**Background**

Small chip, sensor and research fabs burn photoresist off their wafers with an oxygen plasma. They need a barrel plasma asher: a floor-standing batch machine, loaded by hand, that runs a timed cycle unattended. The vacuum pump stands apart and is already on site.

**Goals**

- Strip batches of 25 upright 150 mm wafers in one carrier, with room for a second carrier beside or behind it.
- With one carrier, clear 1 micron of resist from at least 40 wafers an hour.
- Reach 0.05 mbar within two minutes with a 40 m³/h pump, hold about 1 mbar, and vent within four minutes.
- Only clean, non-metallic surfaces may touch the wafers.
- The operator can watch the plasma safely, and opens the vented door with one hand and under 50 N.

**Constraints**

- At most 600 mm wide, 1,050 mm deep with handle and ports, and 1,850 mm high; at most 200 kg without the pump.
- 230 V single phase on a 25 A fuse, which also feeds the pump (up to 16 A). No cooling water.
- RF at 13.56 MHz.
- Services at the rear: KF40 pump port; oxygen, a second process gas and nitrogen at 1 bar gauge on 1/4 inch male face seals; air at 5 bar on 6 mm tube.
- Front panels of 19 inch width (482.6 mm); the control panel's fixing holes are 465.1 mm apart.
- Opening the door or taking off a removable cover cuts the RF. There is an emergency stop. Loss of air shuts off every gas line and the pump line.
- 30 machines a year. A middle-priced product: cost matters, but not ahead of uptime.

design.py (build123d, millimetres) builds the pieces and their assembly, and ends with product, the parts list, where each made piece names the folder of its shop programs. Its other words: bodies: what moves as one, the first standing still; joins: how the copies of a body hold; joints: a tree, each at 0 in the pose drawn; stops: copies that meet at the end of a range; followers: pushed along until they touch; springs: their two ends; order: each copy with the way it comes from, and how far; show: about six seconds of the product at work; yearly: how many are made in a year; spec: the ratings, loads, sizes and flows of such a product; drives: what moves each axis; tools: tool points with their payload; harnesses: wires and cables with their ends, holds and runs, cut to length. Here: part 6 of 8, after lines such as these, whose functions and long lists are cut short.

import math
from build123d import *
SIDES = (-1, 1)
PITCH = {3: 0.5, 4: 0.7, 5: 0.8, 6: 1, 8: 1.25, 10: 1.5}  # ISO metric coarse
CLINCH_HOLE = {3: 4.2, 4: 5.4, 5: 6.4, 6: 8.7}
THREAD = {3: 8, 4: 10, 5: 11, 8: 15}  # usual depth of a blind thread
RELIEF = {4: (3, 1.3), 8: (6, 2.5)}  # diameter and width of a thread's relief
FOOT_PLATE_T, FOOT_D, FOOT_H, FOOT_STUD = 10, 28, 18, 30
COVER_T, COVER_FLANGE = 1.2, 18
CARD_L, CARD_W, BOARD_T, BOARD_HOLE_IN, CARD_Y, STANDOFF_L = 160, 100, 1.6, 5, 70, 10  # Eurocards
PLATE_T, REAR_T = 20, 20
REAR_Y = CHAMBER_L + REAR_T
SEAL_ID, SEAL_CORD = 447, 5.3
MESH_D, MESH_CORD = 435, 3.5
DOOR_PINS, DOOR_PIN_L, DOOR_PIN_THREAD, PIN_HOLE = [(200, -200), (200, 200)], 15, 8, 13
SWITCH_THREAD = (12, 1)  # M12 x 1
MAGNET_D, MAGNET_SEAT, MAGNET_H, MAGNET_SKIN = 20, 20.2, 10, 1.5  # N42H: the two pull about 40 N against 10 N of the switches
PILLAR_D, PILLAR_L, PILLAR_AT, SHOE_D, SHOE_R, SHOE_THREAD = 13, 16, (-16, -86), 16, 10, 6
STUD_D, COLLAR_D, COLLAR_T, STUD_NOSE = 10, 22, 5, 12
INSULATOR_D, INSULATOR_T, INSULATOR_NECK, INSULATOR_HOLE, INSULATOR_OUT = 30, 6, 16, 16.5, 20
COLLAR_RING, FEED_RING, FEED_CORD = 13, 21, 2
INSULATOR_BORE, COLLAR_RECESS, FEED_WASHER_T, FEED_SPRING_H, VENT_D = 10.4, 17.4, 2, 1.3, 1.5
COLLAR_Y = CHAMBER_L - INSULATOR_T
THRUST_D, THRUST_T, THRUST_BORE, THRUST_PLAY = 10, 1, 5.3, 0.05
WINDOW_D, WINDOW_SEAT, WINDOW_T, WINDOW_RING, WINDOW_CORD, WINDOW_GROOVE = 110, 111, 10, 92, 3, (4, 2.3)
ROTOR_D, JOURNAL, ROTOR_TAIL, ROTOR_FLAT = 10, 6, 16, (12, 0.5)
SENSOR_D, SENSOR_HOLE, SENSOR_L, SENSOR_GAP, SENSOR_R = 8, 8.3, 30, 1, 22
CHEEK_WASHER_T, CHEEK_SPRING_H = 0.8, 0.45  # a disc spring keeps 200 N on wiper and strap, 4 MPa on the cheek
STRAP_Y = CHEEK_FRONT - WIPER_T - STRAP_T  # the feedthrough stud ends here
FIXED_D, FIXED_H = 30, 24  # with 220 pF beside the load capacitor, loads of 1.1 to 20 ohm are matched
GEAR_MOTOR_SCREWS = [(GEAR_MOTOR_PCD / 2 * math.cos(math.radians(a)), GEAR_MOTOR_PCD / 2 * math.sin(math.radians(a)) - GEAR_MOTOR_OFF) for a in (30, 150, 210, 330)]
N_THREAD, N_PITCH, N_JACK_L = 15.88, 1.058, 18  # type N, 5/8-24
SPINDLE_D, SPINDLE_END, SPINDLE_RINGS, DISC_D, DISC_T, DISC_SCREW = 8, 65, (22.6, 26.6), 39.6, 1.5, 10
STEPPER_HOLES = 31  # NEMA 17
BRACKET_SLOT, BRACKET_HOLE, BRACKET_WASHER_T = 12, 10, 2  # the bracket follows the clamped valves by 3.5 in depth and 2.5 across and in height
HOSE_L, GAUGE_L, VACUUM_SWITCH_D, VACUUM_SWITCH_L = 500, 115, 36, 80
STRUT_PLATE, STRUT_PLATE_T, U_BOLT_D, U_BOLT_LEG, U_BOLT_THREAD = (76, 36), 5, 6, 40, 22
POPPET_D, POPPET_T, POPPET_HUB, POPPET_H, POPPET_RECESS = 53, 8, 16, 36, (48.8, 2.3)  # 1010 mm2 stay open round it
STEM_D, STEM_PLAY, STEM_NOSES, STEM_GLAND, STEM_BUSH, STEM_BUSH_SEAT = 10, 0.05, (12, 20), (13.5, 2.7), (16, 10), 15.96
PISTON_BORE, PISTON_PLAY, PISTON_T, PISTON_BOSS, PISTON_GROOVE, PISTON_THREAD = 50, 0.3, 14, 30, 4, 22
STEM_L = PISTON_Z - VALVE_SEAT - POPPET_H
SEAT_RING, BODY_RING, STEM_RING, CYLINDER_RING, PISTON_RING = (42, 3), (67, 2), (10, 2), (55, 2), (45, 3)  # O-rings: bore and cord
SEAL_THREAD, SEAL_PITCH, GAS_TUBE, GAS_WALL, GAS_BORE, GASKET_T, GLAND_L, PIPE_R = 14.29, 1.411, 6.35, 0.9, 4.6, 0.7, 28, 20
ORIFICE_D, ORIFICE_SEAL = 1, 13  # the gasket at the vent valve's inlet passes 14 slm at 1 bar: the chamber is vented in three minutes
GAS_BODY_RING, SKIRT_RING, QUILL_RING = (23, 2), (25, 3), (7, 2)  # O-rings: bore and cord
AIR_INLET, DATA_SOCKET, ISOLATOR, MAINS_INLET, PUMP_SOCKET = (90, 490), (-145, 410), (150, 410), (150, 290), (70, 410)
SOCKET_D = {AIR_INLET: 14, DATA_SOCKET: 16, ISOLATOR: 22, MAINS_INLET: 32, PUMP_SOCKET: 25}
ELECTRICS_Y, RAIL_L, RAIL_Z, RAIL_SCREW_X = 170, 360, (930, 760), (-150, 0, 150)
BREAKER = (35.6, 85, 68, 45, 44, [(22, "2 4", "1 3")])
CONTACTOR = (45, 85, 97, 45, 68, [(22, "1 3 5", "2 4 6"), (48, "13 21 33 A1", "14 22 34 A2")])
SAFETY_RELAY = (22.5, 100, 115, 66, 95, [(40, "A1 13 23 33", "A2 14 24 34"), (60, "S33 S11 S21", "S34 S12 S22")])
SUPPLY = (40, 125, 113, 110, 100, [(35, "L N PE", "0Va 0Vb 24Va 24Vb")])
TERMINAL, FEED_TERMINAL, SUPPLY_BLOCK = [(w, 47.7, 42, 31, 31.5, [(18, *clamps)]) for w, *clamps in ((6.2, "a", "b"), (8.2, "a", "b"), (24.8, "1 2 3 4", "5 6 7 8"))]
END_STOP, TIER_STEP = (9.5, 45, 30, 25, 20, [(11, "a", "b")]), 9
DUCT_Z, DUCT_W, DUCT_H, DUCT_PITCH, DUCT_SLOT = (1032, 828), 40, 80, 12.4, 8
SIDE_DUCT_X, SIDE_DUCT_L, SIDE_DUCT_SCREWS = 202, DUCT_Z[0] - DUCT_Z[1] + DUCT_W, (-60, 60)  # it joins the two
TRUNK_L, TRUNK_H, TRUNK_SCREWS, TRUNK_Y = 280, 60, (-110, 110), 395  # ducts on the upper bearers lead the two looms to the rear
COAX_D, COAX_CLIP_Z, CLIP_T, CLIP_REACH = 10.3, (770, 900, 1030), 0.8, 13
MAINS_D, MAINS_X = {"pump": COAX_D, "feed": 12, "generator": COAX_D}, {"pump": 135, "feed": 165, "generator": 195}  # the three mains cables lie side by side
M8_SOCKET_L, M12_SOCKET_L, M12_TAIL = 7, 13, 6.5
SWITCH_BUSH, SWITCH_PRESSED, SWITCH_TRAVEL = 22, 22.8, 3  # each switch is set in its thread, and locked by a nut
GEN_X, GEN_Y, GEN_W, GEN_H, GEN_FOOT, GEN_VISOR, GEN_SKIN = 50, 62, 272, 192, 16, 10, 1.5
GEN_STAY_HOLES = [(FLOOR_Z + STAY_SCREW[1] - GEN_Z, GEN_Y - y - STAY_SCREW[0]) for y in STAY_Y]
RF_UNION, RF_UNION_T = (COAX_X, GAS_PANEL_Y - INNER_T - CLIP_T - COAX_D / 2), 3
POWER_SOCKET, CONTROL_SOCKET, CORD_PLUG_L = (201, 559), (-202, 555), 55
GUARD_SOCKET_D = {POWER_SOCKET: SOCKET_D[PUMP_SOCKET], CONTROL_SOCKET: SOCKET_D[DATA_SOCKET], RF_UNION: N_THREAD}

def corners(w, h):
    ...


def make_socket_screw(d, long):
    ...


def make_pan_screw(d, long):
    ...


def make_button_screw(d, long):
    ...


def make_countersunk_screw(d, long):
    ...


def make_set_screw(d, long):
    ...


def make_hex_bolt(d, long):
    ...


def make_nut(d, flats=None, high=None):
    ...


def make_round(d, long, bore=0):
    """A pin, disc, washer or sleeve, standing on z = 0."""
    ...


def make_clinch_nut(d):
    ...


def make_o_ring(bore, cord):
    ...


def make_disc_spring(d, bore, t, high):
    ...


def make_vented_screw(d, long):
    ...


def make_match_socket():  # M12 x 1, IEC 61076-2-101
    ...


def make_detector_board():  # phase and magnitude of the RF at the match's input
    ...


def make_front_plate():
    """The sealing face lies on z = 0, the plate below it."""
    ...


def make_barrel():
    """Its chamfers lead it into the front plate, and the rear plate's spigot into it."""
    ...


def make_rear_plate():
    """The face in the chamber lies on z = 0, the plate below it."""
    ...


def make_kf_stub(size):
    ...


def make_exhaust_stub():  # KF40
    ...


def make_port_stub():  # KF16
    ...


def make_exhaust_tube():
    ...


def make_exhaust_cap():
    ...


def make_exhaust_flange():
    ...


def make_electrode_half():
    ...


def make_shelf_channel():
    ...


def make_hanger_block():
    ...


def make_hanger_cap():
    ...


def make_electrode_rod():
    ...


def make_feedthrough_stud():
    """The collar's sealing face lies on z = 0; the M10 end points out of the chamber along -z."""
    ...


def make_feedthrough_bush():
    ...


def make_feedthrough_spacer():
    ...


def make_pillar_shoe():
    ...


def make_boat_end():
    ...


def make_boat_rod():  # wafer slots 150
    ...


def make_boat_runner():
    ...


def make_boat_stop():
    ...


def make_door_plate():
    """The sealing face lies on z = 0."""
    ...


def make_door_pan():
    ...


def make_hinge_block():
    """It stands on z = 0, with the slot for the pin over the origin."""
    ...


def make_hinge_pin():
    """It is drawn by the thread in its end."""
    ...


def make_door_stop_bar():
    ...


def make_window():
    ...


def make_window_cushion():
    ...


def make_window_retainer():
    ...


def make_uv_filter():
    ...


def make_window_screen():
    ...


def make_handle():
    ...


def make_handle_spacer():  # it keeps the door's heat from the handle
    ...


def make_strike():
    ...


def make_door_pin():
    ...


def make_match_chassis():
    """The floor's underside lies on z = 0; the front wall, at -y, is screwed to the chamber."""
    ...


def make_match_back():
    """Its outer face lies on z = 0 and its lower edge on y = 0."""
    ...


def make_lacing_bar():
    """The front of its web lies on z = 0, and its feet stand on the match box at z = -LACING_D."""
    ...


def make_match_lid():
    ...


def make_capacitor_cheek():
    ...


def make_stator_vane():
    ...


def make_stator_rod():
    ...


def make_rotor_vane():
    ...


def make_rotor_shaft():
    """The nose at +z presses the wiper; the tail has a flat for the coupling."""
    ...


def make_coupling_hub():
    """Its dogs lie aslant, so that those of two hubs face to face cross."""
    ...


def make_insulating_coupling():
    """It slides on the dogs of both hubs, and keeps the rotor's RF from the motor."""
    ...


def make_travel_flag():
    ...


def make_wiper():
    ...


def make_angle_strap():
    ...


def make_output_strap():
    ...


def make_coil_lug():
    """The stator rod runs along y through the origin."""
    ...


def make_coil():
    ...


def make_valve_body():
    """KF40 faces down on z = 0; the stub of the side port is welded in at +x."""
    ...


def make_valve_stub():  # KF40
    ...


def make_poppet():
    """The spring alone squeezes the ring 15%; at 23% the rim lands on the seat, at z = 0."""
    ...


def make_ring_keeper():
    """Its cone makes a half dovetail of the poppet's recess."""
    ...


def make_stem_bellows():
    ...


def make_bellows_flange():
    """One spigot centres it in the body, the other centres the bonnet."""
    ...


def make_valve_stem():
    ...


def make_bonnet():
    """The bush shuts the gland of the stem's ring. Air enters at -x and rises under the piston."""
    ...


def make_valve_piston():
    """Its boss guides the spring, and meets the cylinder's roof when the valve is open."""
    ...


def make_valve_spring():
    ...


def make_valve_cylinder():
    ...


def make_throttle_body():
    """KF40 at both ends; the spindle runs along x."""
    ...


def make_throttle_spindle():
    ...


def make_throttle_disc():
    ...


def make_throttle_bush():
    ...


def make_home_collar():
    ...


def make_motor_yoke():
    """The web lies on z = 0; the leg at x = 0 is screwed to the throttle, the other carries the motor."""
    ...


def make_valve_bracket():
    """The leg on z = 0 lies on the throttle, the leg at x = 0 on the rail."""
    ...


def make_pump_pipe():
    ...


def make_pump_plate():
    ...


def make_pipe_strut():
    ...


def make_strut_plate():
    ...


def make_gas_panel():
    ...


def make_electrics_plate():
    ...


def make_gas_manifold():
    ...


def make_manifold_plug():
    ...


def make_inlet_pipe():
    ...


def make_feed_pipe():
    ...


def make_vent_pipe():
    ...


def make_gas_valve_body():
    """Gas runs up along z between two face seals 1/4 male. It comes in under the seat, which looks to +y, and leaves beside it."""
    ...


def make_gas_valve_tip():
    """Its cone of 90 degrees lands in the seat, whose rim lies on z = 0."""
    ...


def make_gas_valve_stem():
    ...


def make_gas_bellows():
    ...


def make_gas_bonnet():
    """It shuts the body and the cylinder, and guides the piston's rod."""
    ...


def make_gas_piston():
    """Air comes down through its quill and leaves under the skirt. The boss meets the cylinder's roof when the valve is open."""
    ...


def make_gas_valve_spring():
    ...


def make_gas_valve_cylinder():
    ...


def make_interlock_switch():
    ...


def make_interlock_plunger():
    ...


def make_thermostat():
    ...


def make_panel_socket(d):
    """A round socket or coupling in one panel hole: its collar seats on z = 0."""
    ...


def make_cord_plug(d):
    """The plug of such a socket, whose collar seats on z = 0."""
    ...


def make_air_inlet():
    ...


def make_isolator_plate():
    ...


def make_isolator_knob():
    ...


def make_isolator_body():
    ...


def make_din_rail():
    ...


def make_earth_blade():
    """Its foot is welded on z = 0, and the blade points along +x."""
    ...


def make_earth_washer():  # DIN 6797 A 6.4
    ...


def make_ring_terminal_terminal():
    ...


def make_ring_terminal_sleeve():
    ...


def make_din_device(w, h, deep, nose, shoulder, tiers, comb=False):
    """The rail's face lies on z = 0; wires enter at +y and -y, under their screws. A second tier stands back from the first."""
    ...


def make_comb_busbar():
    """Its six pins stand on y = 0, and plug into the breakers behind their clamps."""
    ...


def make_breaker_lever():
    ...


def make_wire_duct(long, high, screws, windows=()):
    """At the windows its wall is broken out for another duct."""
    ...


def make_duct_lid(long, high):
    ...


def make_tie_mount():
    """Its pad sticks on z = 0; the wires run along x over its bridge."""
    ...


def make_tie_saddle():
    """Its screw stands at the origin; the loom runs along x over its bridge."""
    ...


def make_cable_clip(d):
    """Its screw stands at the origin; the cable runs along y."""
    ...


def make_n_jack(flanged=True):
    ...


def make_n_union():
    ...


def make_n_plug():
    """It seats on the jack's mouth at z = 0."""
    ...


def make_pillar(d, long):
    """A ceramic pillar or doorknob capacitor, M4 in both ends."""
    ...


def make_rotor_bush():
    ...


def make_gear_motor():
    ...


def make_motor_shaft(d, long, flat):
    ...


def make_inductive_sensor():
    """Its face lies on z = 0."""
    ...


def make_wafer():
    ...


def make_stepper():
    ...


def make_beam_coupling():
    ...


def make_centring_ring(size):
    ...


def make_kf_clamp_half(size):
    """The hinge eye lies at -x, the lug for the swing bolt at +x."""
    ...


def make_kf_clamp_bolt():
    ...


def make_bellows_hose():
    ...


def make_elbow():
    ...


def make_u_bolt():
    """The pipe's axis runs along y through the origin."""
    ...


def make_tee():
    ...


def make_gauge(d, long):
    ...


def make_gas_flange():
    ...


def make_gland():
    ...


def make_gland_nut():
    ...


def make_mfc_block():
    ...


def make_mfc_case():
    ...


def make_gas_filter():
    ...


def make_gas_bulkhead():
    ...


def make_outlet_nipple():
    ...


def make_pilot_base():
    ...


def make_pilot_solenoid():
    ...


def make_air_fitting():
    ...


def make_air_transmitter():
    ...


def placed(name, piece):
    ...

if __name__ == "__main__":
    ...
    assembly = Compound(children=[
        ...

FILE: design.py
        *placed("Power socket", make_panel_socket(GUARD_SOCKET_D[POWER_SOCKET])),  # Power socket
        *placed("Power socket nut", make_nut(GUARD_SOCKET_D[POWER_SOCKET], 30, 5)),  # Power socket nut
        *placed("Power plug", make_cord_plug(GUARD_SOCKET_D[POWER_SOCKET])),  # Power plug
        *placed("Control socket", make_panel_socket(GUARD_SOCKET_D[CONTROL_SOCKET])),  # Control socket
        *placed("Control socket nut", make_nut(GUARD_SOCKET_D[CONTROL_SOCKET], 19, 5)),  # Control socket nut
        *placed("Control plug", make_cord_plug(GUARD_SOCKET_D[CONTROL_SOCKET])),  # Control plug
        *placed("RF union", make_n_union()),  # RF union
        *placed("RF union nut", make_nut(N_THREAD, 19, 3)),  # RF union nut
        *placed("Front plate", make_front_plate()),  # Front plate
        *placed("Barrel", make_barrel()),  # Barrel
        *placed("Rear plate", make_rear_plate()),  # Rear plate
        *placed("Exhaust stub", make_exhaust_stub()),  # Exhaust stub
        *placed("Port stub", make_port_stub()),  # Port stub
        *placed("Door seal", make_o_ring(SEAL_ID, SEAL_CORD)),  # Door seal
        *placed("RF gasket", make_o_ring(MESH_D - MESH_CORD, MESH_CORD)),  # RF gasket
        *placed("Chamber screw", make_socket_screw(6, 20)),  # Chamber screw
        *placed("Catch magnet", make_round(MAGNET_D, MAGNET_H)),  # Catch magnet
        *placed("Door switch", make_interlock_switch()),  # Door switch
        *placed("Door switch plunger", make_interlock_plunger()),  # Door switch plunger
        *placed("Door switch nut", make_nut(12, 17, 3)),  # Door switch nut
        *placed("Thermostat", make_thermostat()),  # Thermostat
        *placed("Thermostat screw", make_pan_screw(3, 6)),  # Thermostat screw
        *placed("Exhaust tube", make_exhaust_tube()),  # Exhaust tube
        *placed("Exhaust cap", make_exhaust_cap()),  # Exhaust cap
        *placed("Exhaust flange", make_exhaust_flange()),  # Exhaust flange
        *placed("Exhaust screw", make_vented_screw(4, 10)),  # Exhaust screw
        *placed("Electrode half", make_electrode_half()),  # Electrode half
        *placed("Shelf channel", make_shelf_channel()),  # Shelf channel
        *placed("Hanger block", make_hanger_block()),  # Hanger block
        *placed("Hanger cap", make_hanger_cap()),  # Hanger cap
        *placed("Hanger screw", make_button_screw(4, 10)),  # Hanger screw
        *placed("Hanger cap screw", make_socket_screw(4, 16)),  # Hanger cap screw
        *placed("Electrode rod", make_electrode_rod()),  # Electrode rod
        *placed("Feedthrough stud", make_feedthrough_stud()),  # Feedthrough stud
        *placed("Feedthrough bush", make_feedthrough_bush()),  # Feedthrough bush
        *placed("Feedthrough spacer", make_feedthrough_spacer()),  # Feedthrough spacer
        *placed("Collar seal", make_o_ring(COLLAR_RING, FEED_CORD)),  # Collar seal
        *placed("Feedthrough seal", make_o_ring(FEED_RING, FEED_CORD)),  # Feedthrough seal
        *placed("Feedthrough washer", make_round(20, FEED_WASHER_T, 10.5)),  # Feedthrough washer
        *placed("Feedthrough spring", make_disc_spring(20, 10.2, 1.1, FEED_SPRING_H)),  # Feedthrough spring
        *placed("Feedthrough nut", make_nut(10)),  # Feedthrough nut
        *placed("Ceramic pillar", make_pillar(PILLAR_D, PILLAR_L)),  # Ceramic pillar
        *placed("Pillar shoe", make_pillar_shoe()),  # Pillar shoe
        *placed("Pillar screw", make_pan_screw(4, 8)),  # Pillar screw
        *placed("Boat end", make_boat_end()),  # Boat end
        *placed("Boat rod", make_boat_rod()),  # Boat rod
        *placed("Boat runner", make_boat_runner()),  # Boat runner
        *placed("Boat stop", make_boat_stop()),  # Boat stop
        *placed("Wafer", make_wafer()),  # Wafer
        *placed("Door plate", make_door_plate()),  # Door plate
        *placed("Door pan", make_door_pan()),  # Door pan
        *placed("Pan screw", make_button_screw(3, 8)),  # Pan screw
        *placed("Hinge block", make_hinge_block()),  # Hinge block
        *placed("Hinge screw", make_socket_screw(4, 20)),  # Hinge screw
        *placed("Hinge washer", make_round(THRUST_D, THRUST_T, THRUST_BORE)),  # Hinge washer
        *placed("Hinge pin", make_hinge_pin()),  # Hinge pin
        *placed("Hinge set screw", make_set_screw(4, 4)),  # Hinge set screw
        *placed("Door stop bar", make_door_stop_bar()),  # Door stop bar
        *placed("Stop bar screw", make_countersunk_screw(5, 25)),  # Stop bar screw
        *placed("Window", make_window()),  # Window
        *placed("Window seal", make_o_ring(WINDOW_RING, WINDOW_CORD)),  # Window seal
        *placed("Window cushion", make_window_cushion()),  # Window cushion
        *placed("Window retainer", make_window_retainer()),  # Window retainer
        *placed("UV filter", make_uv_filter()),  # UV filter
        *placed("Window screen", make_window_screen()),  # Window screen
        *placed("Retainer screw", make_button_screw(4, 25)),  # Retainer screw
        *placed("Handle", make_handle()),  # Handle
        *placed("Handle spacer", make_handle_spacer()),  # Handle spacer
        *placed("Handle screw", make_socket_screw(5, 50)),  # Handle screw
        *placed("Strike", make_strike()),  # Strike
        *placed("Strike screw", make_countersunk_screw(3, 8)),  # Strike screw
        *placed("Door pin", make_door_pin()),  # Door pin
        *placed("Match chassis", make_match_chassis()),  # Match chassis
        *placed("Match back", make_match_back()),  # Match back
        *placed("Match back screw", make_pan_screw(4, 8)),  # Match back screw
        *placed("Match lid", make_match_lid()),  # Match lid
        *placed("Match screw", make_hex_bolt(5, 10)),  # Match screw
        *placed("Lid screw", make_pan_screw(4, 8)),  # Lid screw
        *placed("Match clinch nut", make_clinch_nut(4)),  # Match clinch nut
        *placed("Capacitor cheek", make_capacitor_cheek()),  # Capacitor cheek
        *placed("Cheek screw", make_socket_screw(4, 16)),  # Cheek screw
        *placed("Rotor bush", make_rotor_bush()),  # Rotor bush
        *placed("Stator rod", make_stator_rod()),  # Stator rod
        *placed("Stator vane", make_stator_vane()),  # Stator vane
        *placed("Stator washer", make_round(9, CHEEK_WASHER_T, 4.3)),  # Stator washer
        *placed("Cheek disc spring", make_disc_spring(8, 4.2, 0.4, CHEEK_SPRING_H)),  # Cheek disc spring
        *placed("Stator screw", make_socket_screw(4, 10)),  # Stator screw
        *placed("Rotor shaft", make_rotor_shaft()),  # Rotor shaft
        *placed("Rotor vane", make_rotor_vane()),  # Rotor vane
        *placed("Wiper", make_wiper()),  # Wiper
        *placed("Wiper screw", make_socket_screw(4, 18)),  # Wiper screw
        *placed("Wiper washer", make_round(9, CHEEK_WASHER_T, 4.3)),  # Wiper washer
        *placed("Wiper nut", make_nut(4)),  # Wiper nut
        *placed("Insulating coupling", make_insulating_coupling()),  # Insulating coupling
        *placed("Coupling hub", make_coupling_hub()),  # Coupling hub
        *placed("Coupling set screw", make_set_screw(4, 8)),  # Coupling set screw
        *placed("Travel flag", make_travel_flag()),  # Travel flag

        *placed("Flag screw", make_button_screw(3, 8)),  # Flag screw
        *placed("Travel sensor", make_inductive_sensor()),  # Travel sensor
        *placed("Sensor nut", make_nut(SENSOR_D, 13, 4)),  # Sensor nut
        *placed("Match motor", make_gear_motor()),  # Match motor
        *placed("Match motor shaft", make_motor_shaft(JOURNAL, 21, 12)),  # Match motor shaft
        *placed("Match motor screw", make_socket_screw(3, 5)),  # Match motor screw
        *placed("Coil", make_coil()),  # Coil
        *placed("Coil lug", make_coil_lug()),  # Coil lug
        *placed("Coil set screw", make_set_screw(4, 6)),  # Coil set screw
        *placed("Fixed capacitor", make_pillar(FIXED_D, FIXED_H)),  # Fixed capacitor
        *placed("Angle strap", make_angle_strap()),  # Angle strap
        *placed("Strap screw", make_socket_screw(4, 6)),  # Strap screw
        *placed("Output strap", make_output_strap()),  # Output strap
        *placed("Output screw", make_socket_screw(5, 10)),  # Output screw
        *placed("Match jack", make_n_jack()),  # Match jack
        *placed("Match jack nut", make_nut(N_THREAD, 19, 3)),  # Match jack nut
        *placed("Coaxial plug", make_n_plug()),  # Coaxial plug
        *placed("Detector board", make_detector_board()),  # Detector board
        *placed("Detector standoff", make_round(CLINCH_HOLE[3], STANDOFF_L, 3)),  # Detector standoff
        *placed("Detector screw", make_pan_screw(3, 6)),  # Detector screw
        *placed("Match socket", make_match_socket()),  # Match socket
        *placed("Match socket nut", make_nut(12, 15, 3)),  # Match socket nut
        *placed("Lacing bar", make_lacing_bar()),  # Lacing bar
        *placed("Lacing bar screw", make_pan_screw(4, 8)),  # Lacing bar screw
        *placed("Lacing bar nut", make_clinch_nut(4)),  # Lacing bar nut
        *placed("Valve body", make_valve_body()),  # Valve body
        *placed("Valve stub", make_valve_stub()),  # Valve stub
        *placed("Valve body seal", make_o_ring(*BODY_RING)),  # Valve body seal
        *placed("Poppet", make_poppet()),  # Poppet
        *placed("Poppet seal", make_o_ring(*SEAT_RING)),  # Poppet seal
        *placed("Ring keeper", make_ring_keeper()),  # Ring keeper
        *placed("Keeper screw", make_vented_screw(4, 10)),  # Keeper screw
        *placed("Stem bellows", make_stem_bellows()),  # Stem bellows
        *placed("Bellows flange", make_bellows_flange()),  # Bellows flange
        *placed("Valve stem", make_valve_stem()),  # Valve stem
        *placed("Bonnet", make_bonnet()),  # Bonnet
        *placed("Stem bush", make_round(*STEM_BUSH, STEM_D)),  # Stem bush
        *placed("Stem seal", make_o_ring(*STEM_RING)),  # Stem seal
        *placed("Air fitting", make_air_fitting()),  # Air fitting
        *placed("Valve piston", make_valve_piston()),  # Valve piston
        *placed("Piston seal", make_o_ring(*PISTON_RING)),  # Piston seal
        *placed("Valve spring", make_valve_spring()),  # Valve spring
        *placed("Cylinder seal", make_o_ring(*CYLINDER_RING)),  # Cylinder seal
        *placed("Valve cylinder", make_valve_cylinder()),  # Valve cylinder
        *placed("Cylinder screw", make_socket_screw(4, 60)),  # Cylinder screw
        *placed("Bonnet screw", make_hex_bolt(5, 40)),  # Bonnet screw
        *placed("Throttle body", make_throttle_body()),  # Throttle body
        *placed("Throttle spindle", make_throttle_spindle()),  # Throttle spindle
        *placed("Throttle disc", make_throttle_disc()),  # Throttle disc
        *placed("Disc screw", make_button_screw(3, 5)),  # Disc screw
        *placed("Throttle bush", make_throttle_bush()),  # Throttle bush
        *placed("Spindle seal", make_o_ring(5, 2)),  # Spindle seal
        *placed("Spindle bearing outer", make_round(16, 5, 11)),  # Spindle bearing outer
        *placed("Spindle bearing inner", make_round(10.6, 5, SPINDLE_D)),  # Spindle bearing inner
        *placed("Motor yoke", make_motor_yoke()),  # Motor yoke
        *placed("Yoke screw", make_socket_screw(4, 10)),  # Yoke screw
        *placed("Home collar", make_home_collar()),  # Home collar
        *placed("Collar set screw", make_set_screw(4, 6)),  # Collar set screw
        *placed("Beam coupling", make_beam_coupling()),  # Beam coupling
        *placed("Beam set screw", make_set_screw(4, 6)),  # Beam set screw
        *placed("Throttle motor", make_stepper()),  # Throttle motor
        *placed("Throttle motor shaft", make_motor_shaft(5, 24, 15)),  # Throttle motor shaft
        *placed("Throttle motor screw", make_socket_screw(3, 6)),  # Throttle motor screw
        *placed("Valve bracket", make_valve_bracket()),  # Valve bracket
        *placed("Valve bracket washer", make_round(15, BRACKET_WASHER_T, 5.3)),  # Valve bracket washer
        *placed("Valve bracket screw", make_socket_screw(5, 12)),  # Valve bracket screw
        *placed("Valve bracket bolt", make_socket_screw(5, 16)),  # Valve bracket bolt
        *placed("Valve bracket nut", make_nut(5)),  # Valve bracket nut
        *placed("Bellows hose", make_bellows_hose()),  # Bellows hose
        *placed("Vacuum elbow", make_elbow()),  # Vacuum elbow
        *placed("Pump pipe", make_pump_pipe()),  # Pump pipe
        *placed("Pump flange", make_kf_stub(40)),  # Pump flange
        *placed("Pump plate", make_pump_plate()),  # Pump plate
        *placed("Pump plate screw", make_pan_screw(5, 8)),  # Pump plate screw
        *placed("Pipe strut", make_pipe_strut()),  # Pipe strut
        *placed("Strut plate", make_strut_plate()),  # Strut plate
        *placed("Pipe U-bolt", make_u_bolt()),  # Pipe U-bolt
        *placed("U-bolt nut", make_nut(U_BOLT_D)),  # U-bolt nut
        *placed("KF40 ring", make_centring_ring(40)),  # KF40 ring
        *placed("KF40 seal", make_o_ring(42, 5)),  # KF40 seal
        *placed("KF40 clamp", make_kf_clamp_half(40)),  # KF40 clamp
        *placed("KF40 clamp bolt", make_kf_clamp_bolt()),  # KF40 clamp bolt
        *placed("KF16 ring", make_centring_ring(16)),  # KF16 ring
        *placed("KF16 seal", make_o_ring(18, 5)),  # KF16 seal
        *placed("KF16 clamp", make_kf_clamp_half(16)),  # KF16 clamp
        *placed("KF16 clamp bolt", make_kf_clamp_bolt()),  # KF16 clamp bolt
        *placed("Gauge tee", make_tee()),  # Gauge tee
        *placed("Capacitance gauge", make_gauge(55, GAUGE_L)),  # Capacitance gauge
        *placed("Vacuum switch", make_gauge(VACUUM_SWITCH_D, VACUUM_SWITCH_L)),  # Vacuum switch
        *placed("Gas panel", make_gas_panel()),  # Gas panel
        *placed("Inner plate screw", make_socket_screw(5, 8)),  # Inner plate screw
        *placed("Flow controller block", make_mfc_block()),  # Flow controller block
        *placed("Flow controller case", make_mfc_case()),  # Flow controller case
        *placed("Flow controller screw", make_socket_screw(4, 6)),  # Flow controller screw
        *placed("Gas valve body", make_gas_valve_body()),  # Gas valve body
        *placed("Gas body seal", make_o_ring(*GAS_BODY_RING)),  # Gas body seal
        *placed("Gas valve tip", make_gas_valve_tip()),  # Gas valve tip
        *placed("Gas valve stem", make_gas_valve_stem()),  # Gas valve stem
        *placed("Gas bellows", make_gas_bellows()),  # Gas bellows
        *placed("Gas bonnet", make_gas_bonnet()),  # Gas bonnet
        *placed("Gas bonnet seal", make_o_ring(*SKIRT_RING)),  # Gas bonnet seal
        *placed("Gas piston", make_gas_piston()),  # Gas piston
        *placed("Gas rod seal", make_o_ring(*STEM_RING)),  # Gas rod seal
        *placed("Gas piston seal", make_o_ring(*SKIRT_RING)),  # Gas piston seal
        *placed("Quill seal", make_o_ring(*QUILL_RING)),  # Quill seal
        *placed("Gas valve spring", make_gas_valve_spring()),  # Gas valve spring
        *placed("Gas valve cylinder", make_gas_valve_cylinder()),  # Gas valve cylinder
        *placed("Actuator screw", make_socket_screw(4, 60)),  # Actuator screw
        *placed("Gas valve screw", make_socket_screw(5, 8)),  # Gas valve screw
        *placed("Gas filter", make_gas_filter()),  # Gas filter
        *placed("Seal gasket", make_round(11.9, GASKET_T, 5.6)),  # Seal gasket
        *placed("Orifice gasket", make_round(11.9, GASKET_T, ORIFICE_D)),  # Orifice gasket
        *placed("Seal gland", make_gland()),  # Seal gland
        *placed("Seal nut", make_gland_nut()),  # Seal nut
        *placed("Inlet pipe", make_inlet_pipe()),  # Inlet pipe
        *placed("Vent pipe", make_vent_pipe()),  # Vent pipe
        *placed("Feed pipe", make_feed_pipe()),  # Feed pipe
        *placed("Gas flange", make_gas_flange()),  # Gas flange
        *placed("Gas manifold", make_gas_manifold()),  # Gas manifold
        *placed("Manifold plug", make_manifold_plug()),  # Manifold plug
        *placed("Outlet nipple", make_outlet_nipple()),  # Outlet nipple
        *placed("Gas bulkhead", make_gas_bulkhead()),  # Gas bulkhead
        *placed("Bulkhead nut", make_nut(SEAL_THREAD, 19.05, 5)),  # Bulkhead nut
        *placed("Pilot base", make_pilot_base()),  # Pilot base
        *placed("Pilot solenoid", make_pilot_solenoid()),  # Pilot solenoid
        *placed("Pilot screw", make_socket_screw(4, 25)),  # Pilot screw
        *placed("Pilot nut", make_clinch_nut(4)),  # Pilot nut
        *placed("Air transmitter", make_air_transmitter()),  # Air transmitter
        *placed("Air inlet", make_air_inlet()),  # Air inlet
        *placed("Air inlet nut", make_nut(SOCKET_D[AIR_INLET], 17, 5)),  # Air inlet nut
        *placed("Electrics plate", make_electrics_plate()),  # Electrics plate
        *placed("DIN rail", make_din_rail()),  # DIN rail
        *placed("Wire duct", make_wire_duct(RAIL_L, DUCT_H, RAIL_SCREW_X)),  # Wire duct
        *placed("Duct lid", make_duct_lid(RAIL_L, DUCT_H)),  # Duct lid
        *placed("Side duct", make_wire_duct(SIDE_DUCT_L, DUCT_H, SIDE_DUCT_SCREWS, [z - RAIL_Z[0] for z in DUCT_Z])),  # Side duct
        *placed("Side duct lid", make_duct_lid(SIDE_DUCT_L, DUCT_H)),  # Side duct lid
        *placed("Rail screw", make_pan_screw(4, 8)),  # Rail screw
        *placed("Rail nut", make_clinch_nut(4)),  # Rail nut
        *placed("Loom duct", make_wire_duct(TRUNK_L, TRUNK_H, TRUNK_SCREWS)),  # Loom duct
        *placed("Loom duct lid", make_duct_lid(TRUNK_L, TRUNK_H)),  # Loom duct lid
        *placed("Cable clip", make_cable_clip(COAX_D)),  # Cable clip
        *placed("Feed cable clip", make_cable_clip(MAINS_D["feed"])),  # Feed cable clip
        *placed("Clip screw", make_pan_screw(4, 8)),  # Clip screw
        *placed("Clip nut", make_clinch_nut(4)),  # Clip nut
        *placed("Tie mount", make_tie_mount()),  # Tie mount
        *placed("Tie saddle", make_tie_saddle()),  # Tie saddle
        *placed("Tie saddle screw", make_pan_screw(4, 8)),  # Tie saddle screw
        *placed("Loom screw", make_pan_screw(4, 8)),  # Loom screw
        *placed("Loom nut", make_clinch_nut(4)),  # Loom nut
        *placed("Circuit breaker", make_din_device(*BREAKER, comb=True)),  # Circuit breaker
        *placed("Circuit breaker lever", make_breaker_lever()),  # Circuit breaker lever
        *placed("Control breaker", make_din_device(*BREAKER, comb=True)),  # Control breaker
        *placed("Control breaker lever", make_breaker_lever()),  # Control breaker lever
        *placed("Comb busbar", make_comb_busbar()),  # Comb busbar
        *placed("Power supply", make_din_device(*SUPPLY)),  # Power supply
        *placed("Contactor", make_din_device(*CONTACTOR)),  # Contactor
        *placed("Safety relay", make_din_device(*SAFETY_RELAY)),  # Safety relay
        *placed("Terminal", make_din_device(*TERMINAL)),  # Terminal
        *placed("Earth terminal", make_din_device(*TERMINAL)),  # Earth terminal
        *placed("Feed terminal", make_din_device(*FEED_TERMINAL)),  # Feed terminal
        *placed("Feed earth terminal", make_din_device(*FEED_TERMINAL)),  # Feed earth terminal
        *placed("Distribution block", make_din_device(*SUPPLY_BLOCK)),  # Distribution block
        *placed("End clamp", make_din_device(*END_STOP)),  # End clamp
        *placed("Earth stud", make_hex_bolt(6, 25)),  # Earth stud
        *placed("Earth washer", make_earth_washer()),  # Earth washer
        *placed("Earth nut", make_nut(6)),  # Earth nut
        *placed("Earth blade", make_earth_blade()),  # Earth blade
        *placed("Ring terminal", make_ring_terminal_terminal()),  # Ring terminal
        *placed("Ring terminal sleeve", make_ring_terminal_sleeve()),  # Ring terminal sleeve
        *placed("Earth screw", make_socket_screw(6, 12)),  # Earth screw
        *placed("Isolator plate", make_isolator_plate()),  # Isolator plate
        *placed("Isolator knob", make_isolator_knob()),  # Isolator knob
        *placed("Isolator body", make_isolator_body()),  # Isolator body
        *placed("Mains inlet", make_panel_socket(SOCKET_D[MAINS_INLET])),  # Mains inlet
        *placed("Mains inlet nut", make_nut(SOCKET_D[MAINS_INLET], 41, 5)),  # Mains inlet nut
        *placed("Pump socket", make_panel_socket(SOCKET_D[PUMP_SOCKET])),  # Pump socket
        *placed("Pump socket nut", make_nut(SOCKET_D[PUMP_SOCKET], 30, 5)),  # Pump socket nut
        *placed("Data socket", make_panel_socket(SOCKET_D[DATA_SOCKET])),  # Data socket
        *placed("Data socket nut", make_nut(SOCKET_D[DATA_SOCKET], 19, 5)),  # Data socket nut
    ])


# What the pieces are

STEEL, SHEET, STAINLESS, GAS_STEEL = "mild steel S235", "steel DC01", "stainless steel 304", "stainless steel 316L"
ALU, ALU_SHEET, BRASS, BRASS_SHEET, QUARTZ = "aluminium 6061-T6", "aluminium 5052-H32", "brass C360", "brass C260", "quartz glass"
GREY, PANEL, CREAM, POLISHED = "#9b9ca0 paint", "#c3c4c3 paint", "#c9c8b4 paint", "polished stainless"
BLACK, BOARD, PINK = "black plastic", "green plastic", "#dba3c4 plastic"
FOOT = "levelling foot M10 x 30, nylon base 28 with hexagon 19, 150 kg"
INTERLOCK = "plunger interlock switch, panel mount M12 x 1, 2 NO, 24 V 5 A"
CRIMP_RING = "crimp ring terminal M6, yellow, 4-6 mm2"
FAN_UNIT = "cabinet fan 120 x 25 with brushless motor, 24 V 4 W, 135 m3/h"
STOP_UNIT = "emergency stop button 22 mm, mushroom head 40 with lock, 2 NC, 24 V 3 A"
BUTTON = "push button 16 mm, momentary, 2 changeover contacts, 3 A, lit 24 V"
GENERATOR = "RF generator 13.56 MHz 600 W, 50 ohm, air cooled, 230 V 6 A"
GEAR_MOTOR = "gear motor 37 mm, 12 V, 35 rpm, 0.7 N m, encoder"
STEPPER = "stepper motor NEMA 17, 40 long, 0.42 N m, 24 V 1.5 A, D shaft 5 x 24"
N_JACK = "type N bulkhead jack, 50 ohm"
N_UNION = "type N bulkhead adapter, jack to jack, 50 ohm"
KF_RING = "KF{} centring ring, stainless, with FKM O-ring of cord 5"
KF_CLAMP = "KF{} clamp, two hinged halves, swing bolt M5 with wing nut"
MFC = "mass flow controller 1/4 face seal, 1 slm, 28.5 wide"
GLAND = "face seal gland and nut 1/4, tube 6.35, 28 long"
PILOT_UNIT = "pneumatic pilot manifold, four solenoid valves 3/2, 24 V 1 W, push-in"
DUCT = "slotted wiring duct 40 x 80 with lid"
TRUNK = "slotted wiring duct 40 x 60 with lid"
BREAKER_UNIT = "circuit breaker 2-pole C{} 400 V, with plug-in busbar slots"
ISOLATOR_UNIT = "main isolator switch 2-pole 32 A 400 V, plate 64 x 64, one-hole fixing"


def made(folder, material, finish, **more):
    return dict(folder=folder, material=material, finish=finish, **more)


def standard(name, finish="stainless"):
    return dict(bought=name, finish=finish)


def bought(name, material, finish, grams, threads=()):
    return dict(bought=name, material=material, finish=finish, grams=grams, **({"threads": threads} if threads else {}))


def thread(male, d, z0, z1, places=((0, 0),), pitch=None):
    return [{"male": male, "d": d, "pitch": pitch or PITCH[d], "from": [x, y, z0], "to": [x, y, z1]} for x, y in places]


def seal_thread(bead, way, long=14):
    return thread(True, SEAL_THREAD, bead + way * 4.8, bead + way * long, pitch=SEAL_PITCH)


def seal_threads(long, axis):
    return [{"male": True, "d": SEAL_THREAD, "pitch": SEAL_PITCH, "from": [s * (long / 2 - 4.8), 0, axis], "to": [s * (long / 2 - 14), 0, axis]} for s in SIDES]


def o_ring(bore, cord, material="rubber FKM", finish="black rubber"):
    return dict(bought=f"ORING {bore}x{cord}", material=material, finish=finish)


def lock_nut(d, pitch, high, grams, material="brass", finish="nickel"):
    return bought(f"panel lock nut {d} x {pitch}", material, finish, grams, thread(False, d, 0, high, pitch=pitch))


def socket(name, d, grams, screw_lock=False):
    return bought(name + ", screw lock" * screw_lock, "PA6-GF30 V0", BLACK, grams, thread(True, d, -24, 0, pitch=1.5) + thread(True, d, 4, 14, pitch=1.5) * screw_lock)


def cord_plug(poles, d, grams):
    return bought(f"round cable plug {poles}, with locking ring and cord grip", "PA6-GF30 V0", BLACK, grams, thread(False, d, 6, 14, pitch=1.5))


def switchgear(name, grams):
    return bought(name, "PA6-GF30 V0", "light grey plastic", grams)


VENTED_SCREW = bought("vented socket screw M4 x 10, A4", "stainless steel 316", "stainless", 1.6, thread(True, 4, 0, -10))
PIECES = {
    # Frames
    "Leg": made("leg", STEEL, GREY),
    "Cross rail": made("cross_rail", STEEL, GREY),
    "Valve rail": made("valve_rail", STEEL, GREY),
    "Bottom side rail": made("bottom_side_rail", STEEL, GREY),
    "Top side rail": made("top_side_rail", STEEL, GREY),
    "Cabinet sill": made("cabinet_sill", STEEL, GREY),
    "Cabinet side rail": made("cabinet_side_rail", STEEL, GREY),
    "Cabinet post": made("cabinet_post", STEEL, GREY),
    "Cabinet cross rail": made("cabinet_cross_rail", STEEL, GREY),
    "Foot plate": made("foot_plate", STEEL, GREY, threads=thread(False, 10, 0, FOOT_PLATE_T)),
    "Bearer": made("bearer", STEEL, GREY),
    "Loom post": made("loom_post", STEEL, GREY),
    "Left rack rail": made("left_rack_rail", STEEL, GREY),
    "Right rack rail": made("right_rack_rail", STEEL, GREY),
    "Panel bar": made("panel_bar", STEEL, GREY),
    "Floor tray": made("floor_tray", SHEET, GREY),
    "Cover peg": made("cover_peg", STEEL, GREY),
    "Cover rest": made("cover_rest", SHEET, GREY),
    "Corner tab": made("corner_tab", STEEL, GREY),
    "Switch tab": made("switch_tab", STEEL, GREY),
    "Chamber lug": made("chamber_lug", STEEL, GREY),
    "Saddle": made("saddle", STEEL, GREY),
    "Fan plate": made("fan_plate", SHEET, GREY),
    "Foot base": bought(FOOT, "pa6", BLACK, 12),
    "Foot stud": bought(FOOT, "zinc steel", "zinc steel", 21.7, thread(True, 10, 0, FOOT_STUD)),
    "Foot nut": standard("ISO4035 M10", "blackened steel"),
    "Frame bolt": standard("ISO4762 M6x12"),
    "Frame nut": standard("ISO4032 M6"),
    # Covers
    "Lower side cover": made("lower_side_cover", SHEET, CREAM),
    "Upper side cover": made("upper_side_cover", SHEET, CREAM),
    "Top cover": made("top_cover", SHEET, CREAM),
    "Cover pull": bought("snap-in recessed pull for a cut-out 70 x 36", "PA6", "white plastic", 11),
    "Lower rear cover": made("lower_rear_cover", SHEET, CREAM),
    "Upper rear cover": made("upper_rear_cover", SHEET, CREAM),
    "Service panel": made("service_panel", SHEET, CREAM),
    "Cover screw": bought("shouldered panel screw M5, shoulder 7 x 18, white nylon head 13", "steel", "white plastic", 8, thread(True, 5, -COVER_FLANGE, -25)),
    "Cover switch": bought(INTERLOCK, "pbt", BLACK, 38, thread(True, 12, 0, SWITCH_BUSH, pitch=1)),
    "Cover switch plunger": bought(INTERLOCK, "stainless steel 303", "stainless", 3),
    "Cover switch nut": lock_nut(12, 1, 3, 3.5),
    "Fan frame": bought(FAN_UNIT, "pbt, glass-filled", BLACK, 101.5),
    "Fan rotor": bought(FAN_UNIT, "pbt, glass-filled", "dark grey plastic", 70),
    "Fan plug": bought(FAN_UNIT, "pa6", "white plastic", 1.5),
    "Fan guard": bought("wire finger guard for a 120 fan", "steel", "chrome", 35),
    "Fan screw": standard("ISO7045 M4x35"),
    "Fan nut": standard("ISO10511 M4"),
    # Front panels and cards
    "Control strip": made("control_strip", ALU_SHEET, PANEL),
    "Plain panel": made("plain_panel", ALU_SHEET, PANEL),
    "Wide module plate": made("wide_module_plate", ALU_SHEET, PANEL),
    "Narrow module plate": made("narrow_module_plate", ALU_SHEET, PANEL),
    "Blank module plate": made("blank_module_plate", ALU_SHEET, PANEL),
    "Strip nut": standard("CLINCH M5"),
    "Strip screw": standard("ISO7045 M5x8"),
    "Panel screw": standard("ISO7045 M4x8"),
    "Card carrier": made("card_carrier", ALU_SHEET, "aluminium"),
    "Carrier nut": standard("CLINCH M3"),
    "Carrier screw": standard("ISO10642 M3x8", "steel"),
    "Card standoff": standard("STANDOFF M3x10"),
    "Card screw": standard("ISO7045 M3x6"),
    "Match card": made("match_card", "FR4", BOARD),
    "Interface card": made("interface_card", "FR4", BOARD),
    "Controller card": made("controller_card", "FR4", BOARD),
    "Vacuum card": made("vacuum_card", "FR4", BOARD),
    "Stop disc": bought("emergency stop legend disc 60 mm, yellow", "PVC", "yellow plastic", 2),
    "Emergency stop body": bought(STOP_UNIT, "pa6", BLACK, 14, thread(True, 22, -13, -0.5, pitch=1.5)),
    "Emergency stop head": bought(STOP_UNIT, "pa6", "red plastic", 16),
    "Emergency stop lock": bought(STOP_UNIT, "brass", "nickel", 10),
    "Emergency stop nut": bought(STOP_UNIT, "pa6", "grey plastic", 4, thread(False, 22, 0, 6, pitch=1.5)),
    "Emergency stop contacts": bought(STOP_UNIT, "pa6", "grey plastic", 28),
    "Pump button body": bought(BUTTON, "pa6", BLACK, 9, thread(True, 16, -14, 0, pitch=1)),
    "Pump on cap": bought(BUTTON, "PC", "orange plastic", 1),
    "Pump off cap": bought(BUTTON, "PC", "#9c1c14 plastic", 1),
    "Pump button nut": bought(BUTTON, "pa6", BLACK, 1, thread(False, 16, 0, 4, pitch=1)),
    # RF generator
    "Generator case": bought(GENERATOR, "aluminium sheet and electronics", "#a9aea8 paint", 18000,
                             [dict(male=False, d=5, pitch=PITCH[5], to=[12 - GEN_W / 2, y, z], **{"from": [GEN_SKIN - GEN_W / 2, y, z]}) for y, z in GEN_STAY_HOLES]),
    "Generator hood": bought(GENERATOR, "aluminium", "#2f4450 paint", 1150),
    "Generator foot": bought(GENERATOR, "rubber", "black rubber", 8),
    "Generator strap": bought(GENERATOR, "PVC", BLACK, 30),
    "Generator strap end": bought(GENERATOR, "steel", "chrome", 12),
    "Generator screw head": bought(GENERATOR, "steel", "zinc steel", 0.5),
    "Generator meter": bought(GENERATOR, "ABS", BLACK, 60),
    "Generator meter dial": bought(GENERATOR, "aluminium", "white paint", 8),
    "Generator meter needle": bought(GENERATOR, "aluminium", "black paint", 0.02),
    "Generator lens": bought(GENERATOR, "PC", "#1f3d2a plastic", 0.5),
    "Generator toggle": bought(GENERATOR, "brass", "nickel", 15),
    "Generator meter toggle": bought(GENERATOR, "brass", "nickel", 1.7),
    "Generator dial": bought(GENERATOR, "aluminium", "aluminium", 40),
    "Generator dial lock": bought(GENERATOR, "ABS", BLACK, 1),
    "Generator knob": bought(GENERATOR, "ABS", BLACK, 12),
    "Generator jack": bought(GENERATOR, "brass", "nickel", 25, thread(True, N_THREAD, 0, N_JACK_L, pitch=N_PITCH)),
    "Generator stay": made("generator_stay", ALU_SHEET, "aluminium"),
    "Stay spacer": made("stay_spacer", ALU, "aluminium"),
    "Stay screw": standard("ISO4762 M5x55"),
    "Stay bolt": standard("ISO4017 M6x12"),
    "Tray nut": standard("CLINCH M6"),
    "Bay guard": made("bay_guard", SHEET, GREY),
    "Guard screw": standard("ISO4762 M4x6"),
    "Guard foot screw": standard("ISO4762 M4x8"),
    "Guard nut": standard("CLINCH M4"),
    "Power socket": socket("round panel socket 2P+E 250 V 16 A", GUARD_SOCKET_D[POWER_SOCKET], 35, screw_lock=True),
    "Power socket nut": lock_nut(GUARD_SOCKET_D[POWER_SOCKET], 1.5, 5, 12),
    "Power plug": cord_plug("2P+E 250 V 16 A", GUARD_SOCKET_D[POWER_SOCKET], 35),
    "Control socket": socket("round panel socket 7-pole", GUARD_SOCKET_D[CONTROL_SOCKET], 15, screw_lock=True),
    "Control socket nut": lock_nut(GUARD_SOCKET_D[CONTROL_SOCKET], 1.5, 5, 4.7),
    "Control plug": cord_plug("7-pole", GUARD_SOCKET_D[CONTROL_SOCKET], 15),
    "RF union": bought(N_UNION, "brass", "nickel", 55, thread(True, N_THREAD, 0, N_JACK_L, pitch=N_PITCH) + thread(True, N_THREAD, -RF_UNION_T, -RF_UNION_T - N_JACK_L, pitch=N_PITCH)),
    "RF union nut": bought(N_UNION, "brass", "nickel", 3, thread(False, N_THREAD, 0, 3, pitch=N_PITCH)),
    # Chamber
    "Front plate": made("front_plate", ALU, "aluminium", threads=thread(False, SWITCH_THREAD[0], -PLATE_T, -DOOR_PIN_L - 0.5, DOOR_PINS, SWITCH_THREAD[1])),
    "Barrel": made("barrel", "aluminium 5083", "aluminium"),
    "Rear plate": made("rear_plate", ALU, "aluminium"),
    "Exhaust stub": made("exhaust_stub", ALU, "aluminium"),
    "Port stub": made("port_stub", ALU, "aluminium"),
    "Door seal": o_ring(SEAL_ID, SEAL_CORD, "silicone", "#b5483a rubber"),
    "RF gasket": bought("RF gasket, round 3.5, knitted wire over silicone sponge, 1.37 m", "silicone foam", "steel", 8),
    "Chamber screw": standard("ISO4762 M6x20"),
    "Catch magnet": standard("MAGNET 20x10", "nickel"),
    "Door switch": bought(INTERLOCK, "pbt", BLACK, 38, thread(True, 12, 0, SWITCH_BUSH, pitch=1)),
    "Door switch plunger": bought(INTERLOCK, "stainless steel 303", "stainless", 3),
    "Door switch nut": lock_nut(12, 1, 3, 3.5),
    "Thermostat": bought("bimetal thermostat 16, opens at 90 C, 250 V 10 A", "bakelite", BLACK, 5),
    "Thermostat screw": standard("ISO7045 M3x6"),
    "Exhaust tube": made("exhaust_tube", ALU, "aluminium"),
    "Exhaust cap": made("exhaust_cap", ALU, "aluminium"),
    "Exhaust flange": made("exhaust_flange", ALU, "aluminium"),
    "Exhaust screw": VENTED_SCREW,
    # Electrode
    "Electrode half": made("electrode_half", ALU_SHEET, "aluminium"),
    "Shelf channel": made("shelf_channel", "aluminium 6063-T6", "aluminium"),
    "Hanger block": made("hanger_block", ALU, "aluminium"),
    "Hanger cap": made("hanger_cap", ALU, "aluminium"),
    "Hanger screw": standard("ISO7380 M4x10"),
    "Hanger cap screw": standard("ISO4762 M4x16"),
    "Electrode rod": made("electrode_rod", ALU, "aluminium", threads=thread(False, 8, 0, THREAD[8])),
    "Feedthrough stud": made("feedthrough_stud", ALU, "aluminium", threads=thread(True, 8, COLLAR_T + RELIEF[8][1], COLLAR_T + STUD_NOSE) + thread(True, STUD_D, COLLAR_Y - STRAP_Y, COLLAR_Y - REAR_Y - INSULATOR_OUT)),
    "Feedthrough bush": made("feedthrough_bush", "ceramic Al2O3", PINK),
    "Feedthrough spacer": made("feedthrough_spacer", "ceramic Al2O3", PINK),
    "Collar seal": o_ring(COLLAR_RING, FEED_CORD, "rubber FFKM"),
    "Feedthrough seal": o_ring(FEED_RING, FEED_CORD),
    "Feedthrough washer": standard("ISO7089 M10"),
    "Feedthrough spring": bought("disc spring washer DIN 2093 A 20 x 10.2 x 1.1, 1.55 high when free", "stainless spring steel 301", "stainless", 2),
    "Feedthrough nut": standard("ISO4032 M10"),
    "Ceramic pillar": bought("alumina pillar 13 x 16, M4 both ends", "ceramic Al2O3", PINK, 7, thread(False, 4, 0, 7) + thread(False, 4, PILLAR_L, PILLAR_L - 7)),
    "Pillar shoe": made("pillar_shoe", ALU, "aluminium", threads=thread(True, 4, -RELIEF[4][1], -SHOE_THREAD)),
    "Pillar screw": standard("ISO7045 M4x8", "brass"),
    "Boat end": made("boat_end", QUARTZ, "clear"),
    "Boat rod": made("boat_rod", QUARTZ, "clear"),
    "Boat runner": made("boat_runner", QUARTZ, "clear"),
    "Boat stop": made("boat_stop", QUARTZ, "clear"),
    "Wafer": dict(bought("silicon wafer 150 mm", "silicon", "#59607a plastic", 27.5), prop=True),
    # Door
    "Door plate": made("door_plate", ALU, "aluminium", threads=thread(False, 4, 0, 10, DOOR_PINS)),
    "Door pan": made("door_pan", STAINLESS, POLISHED),
    "Pan screw": standard("ISO7380 M3x8"),
    "Hinge block": made("hinge_block", ALU, "aluminium"),
    "Hinge screw": standard("ISO4762 M4x20"),
    "Hinge washer": standard("NYLON M5", "white plastic"),
    "Hinge pin": bought("pull dowel DIN 7979 D 5 m6 x 55, hardened and ground, M3 in one end", "hardened steel", "ground steel", 8.1),
    "Hinge set screw": standard("ISO4026 M4x4"),
    "Door stop bar": made("door_stop_bar", ALU, "aluminium"),
    "Stop bar screw": standard("ISO10642 M5x25"),
    "Window": made("window", QUARTZ, "clear"),
    "Window seal": o_ring(WINDOW_RING, WINDOW_CORD),
    "Window cushion": made("window_cushion", "silicone", "white rubber"),
    "Window retainer": made("window_retainer", ALU, "aluminium"),
    "UV filter": made("uv_filter", "PC", "clear"),
    "Window screen": made("window_screen", STAINLESS, "aluminium"),
    "Retainer screw": standard("ISO7380 M4x25"),
    "Handle": made("handle", ALU, "black anodised"),
    "Handle spacer": made("handle_spacer", "phenolic laminate", "brown plastic"),
    "Handle screw": standard("ISO4762 M5x50"),
    "Strike": made("strike", "stainless steel 430", POLISHED),
    "Strike screw": standard("ISO10642 M3x8"),
    "Door pin": made("door_pin", "stainless steel 303", "stainless", threads=thread(True, 4, -RELIEF[4][1], -DOOR_PIN_THREAD)),
    # Matching network
    "Match chassis": made("match_chassis", ALU_SHEET, "aluminium"),
    "Match back": made("match_back", ALU_SHEET, "aluminium"),
    "Match back screw": standard("ISO7045 M4x8"),
    "Match lid": made("match_lid", ALU_SHEET, "aluminium"),
    "Match screw": standard("ISO4017 M5x10"),
    "Lid screw": standard("ISO7045 M4x8"),
    "Match clinch nut": standard("CLINCH M4"),
    "Capacitor cheek": made("capacitor_cheek", "PEI", "#c98a2b plastic"),
    "Cheek screw": standard("ISO4762 M4x16"),
    "Rotor bush": bought("flanged sintered bush 6 x 10 x 10, flange 14 x 2", "sintered bronze", "bronze", 4.5),
    "Stator rod": made("stator_rod", BRASS, "silver"),
    "Stator vane": made("stator_vane", BRASS_SHEET, "silver"),
    "Stator washer": standard("ISO7089 M4", "brass"),
    "Cheek disc spring": bought("disc spring washer DIN 2093 A 8 x 4.2 x 0.4, 0.6 high when free", "stainless spring steel 301", "stainless", 0.11),
    "Stator screw": standard("ISO4762 M4x10", "brass"),
    "Rotor shaft": made("rotor_shaft", BRASS, "silver"),
    "Rotor vane": made("rotor_vane", BRASS_SHEET, "silver"),
    "Wiper": made("wiper", "phosphor bronze", "silver", flexible=True),
    "Wiper screw": standard("ISO4762 M4x18"),
    "Wiper washer": standard("ISO7089 M4"),
    "Wiper nut": standard("ISO4032 M4"),
    "Insulating coupling": made("insulating_coupling", "PEEK", "tan plastic"),
    "Coupling hub": made("coupling_hub", ALU, "aluminium"),
    "Coupling set screw": standard("ISO4026 M4x8"),
    "Travel flag": made("travel_flag", "stainless steel 430", "stainless"),
    "Flag screw": standard("ISO7380 M3x8"),
    "Travel sensor": bought("inductive sensor M8 x 1, 30 long, flush, 1.5 mm, PNP 24 V, M8 socket", "stainless steel 303", "stainless", 10, thread(True, SENSOR_D, 0, SENSOR_L, pitch=1)),
    "Sensor nut": standard("ISO4035 M8x1"),
    "Match motor": bought(GEAR_MOTOR, "steel", "zinc steel", 175, thread(False, 3, 0, -4, GEAR_MOTOR_SCREWS)),
    "Match motor shaft": bought(GEAR_MOTOR, "steel", "steel", 7),
    "Match motor screw": standard("ISO4762 M3x5"),
    "Coil": made("coil", "copper", "silver"),
    "Coil lug": made("coil_lug", BRASS, "silver"),
    "Coil set screw": standard("ISO4026 M4x6"),
    "Fixed capacitor": bought("ceramic doorknob capacitor 220 pF 7.5 kV, M4 both ends", "ceramic", "#a8432a plastic", 45, thread(False, 4, 0, 7) + thread(False, 4, FIXED_H, FIXED_H - 7)),
    "Angle strap": made("angle_strap", "copper", "silver"),
    "Strap screw": standard("ISO4762 M4x6"),
    "Output strap": made("output_strap", "copper", "silver"),
    "Output screw": standard("ISO4762 M5x10"),
    "Match jack": bought(N_JACK, "brass", "nickel", 28, thread(True, N_THREAD, 0, N_JACK_L, pitch=N_PITCH)),
    "Match jack nut": bought(N_JACK, "brass", "nickel", 3, thread(False, N_THREAD, 0, 3, pitch=N_PITCH)),
    "Coaxial plug": bought("type N plug, 50 ohm, for RG-213", "brass", "nickel", 40, thread(False, N_THREAD, -8, 0, pitch=N_PITCH)),
    "Detector board": made("detector_board", "FR4", BOARD),
    "Detector standoff": standard("STANDOFF M3x10"),
    "Detector screw": standard("ISO7045 M3x6"),
    "Match socket": bought("M12 panel socket 4-pole with leads, screened, rear thread M12 x 1.5", "brass", "nickel", 14, thread(True, 12, 0, -M12_TAIL, pitch=1.5)),
    "Match socket nut": lock_nut(12, 1.5, 3, 2),
    "Lacing bar": made("lacing_bar", ALU_SHEET, "aluminium"),
    "Lacing bar screw": standard("ISO7045 M4x8"),
    "Lacing bar nut": standard("CLINCH M4"),
    # Vacuum line
    "Valve body": made("valve_body", ALU, "aluminium"),
    "Valve stub": made("valve_stub", ALU, "aluminium"),

    "Valve body seal": o_ring(*BODY_RING),
    "Poppet": made("poppet", GAS_STEEL, "stainless", threads=thread(False, 8, POPPET_H, POPPET_H - THREAD[8])),
    "Poppet seal": o_ring(*SEAT_RING),
    "Ring keeper": made("ring_keeper", ALU, "aluminium"),
    "Keeper screw": VENTED_SCREW,
    "Stem bellows": made("stem_bellows", GAS_STEEL, "stainless"),
    "Bellows flange": made("bellows_flange", GAS_STEEL, "stainless"),
    "Valve stem": made("valve_stem", "stainless steel 303", "ground steel", threads=thread(True, 8, -RELIEF[8][1], -STEM_NOSES[0]) + thread(True, 8, STEM_L + RELIEF[8][1], STEM_L + STEM_NOSES[1])),
    "Bonnet": made("bonnet", ALU, "aluminium"),
    "Stem bush": bought("sintered bush 10 x 16 x 10", "sintered bronze", "bronze", 8.5),
    "Stem seal": o_ring(*STEM_RING, "rubber NBR"),
    "Air fitting": bought("push-in fitting M5 for a tube of 4", "brass", "nickel", 8, thread(True, 5, 0, -4)),
    "Valve piston": made("valve_piston", "acetal (POM)", "white plastic", threads=thread(False, 8, 0, PISTON_THREAD)),
    "Piston seal": o_ring(*PISTON_RING, "rubber NBR"),
    "Valve spring": made("valve_spring", "spring steel", "blackened steel"),
    "Cylinder seal": o_ring(*CYLINDER_RING, "rubber NBR"),
    "Valve cylinder": made("valve_cylinder", ALU, "black anodised"),
    "Cylinder screw": standard("ISO4762 M4x60"),
    "Bonnet screw": standard("ISO4017 M5x40"),
    "Throttle body": made("throttle_body", ALU, "aluminium"),
    "Throttle spindle": made("throttle_spindle", GAS_STEEL, "stainless"),
    "Throttle disc": made("throttle_disc", GAS_STEEL, "stainless"),
    "Disc screw": standard("ISO7380 M3x5"),
    "Throttle bush": made("throttle_bush", "PEEK", "tan plastic"),
    "Spindle seal": o_ring(5, 2),
    "Spindle bearing outer": standard("BEARING 688"),
    "Spindle bearing inner": standard("BEARING 688"),
    "Motor yoke": made("motor_yoke", ALU_SHEET, "aluminium"),
    "Yoke screw": standard("ISO4762 M4x10"),
    "Home collar": made("home_collar", STEEL, "zinc steel"),
    "Collar set screw": standard("ISO4026 M4x6"),
    "Beam coupling": bought("beam coupling 19 x 25, bores 5 and 8", "aluminium", "aluminium", 14, [dict(male=False, d=4, pitch=PITCH[4], to=[0, 9.5, z], **{"from": [0, 4, z]}) for z in (4, 21)]),
    "Beam set screw": standard("ISO4026 M4x6"),
    "Throttle motor": bought(STEPPER, "laminated steel", "black paint", 276, thread(False, 3, 0, -4.5, corners(STEPPER_HOLES, STEPPER_HOLES))),
    "Throttle motor shaft": bought(STEPPER, "stainless steel 303", "ground steel", 4.1),
    "Throttle motor screw": standard("ISO4762 M3x6"),
    "Valve bracket": made("valve_bracket", STAINLESS, "stainless"),
    "Valve bracket washer": bought("heavy washer DIN 7349 M5, 15 x 2", STAINLESS, "stainless", 2.4),
    "Valve bracket screw": standard("ISO4762 M5x12"),
    "Valve bracket bolt": standard("ISO4762 M5x16"),
    "Valve bracket nut": standard("ISO4032 M5"),
    "Bellows hose": bought("corrugated stainless vacuum hose, KF40 ends, 500 long", "stainless steel 316", "stainless", 313),
    "Vacuum elbow": bought("vacuum elbow, KF40 at 65 to a weld end 44.5 at 50, radius 40", STAINLESS, "stainless", 247),
    "Pump pipe": made("pump_pipe", STAINLESS, "stainless"),
    "Pump flange": bought("vacuum flange with weld stub KF40, 30 long", STAINLESS, "stainless", 90),
    "Pump plate": made("pump_plate", STAINLESS, "stainless"),
    "Pump plate screw": standard("ISO7045 M5x8"),
    "Pipe strut": made("pipe_strut", STEEL, GREY),
    "Strut plate": made("strut_plate", STEEL, GREY),
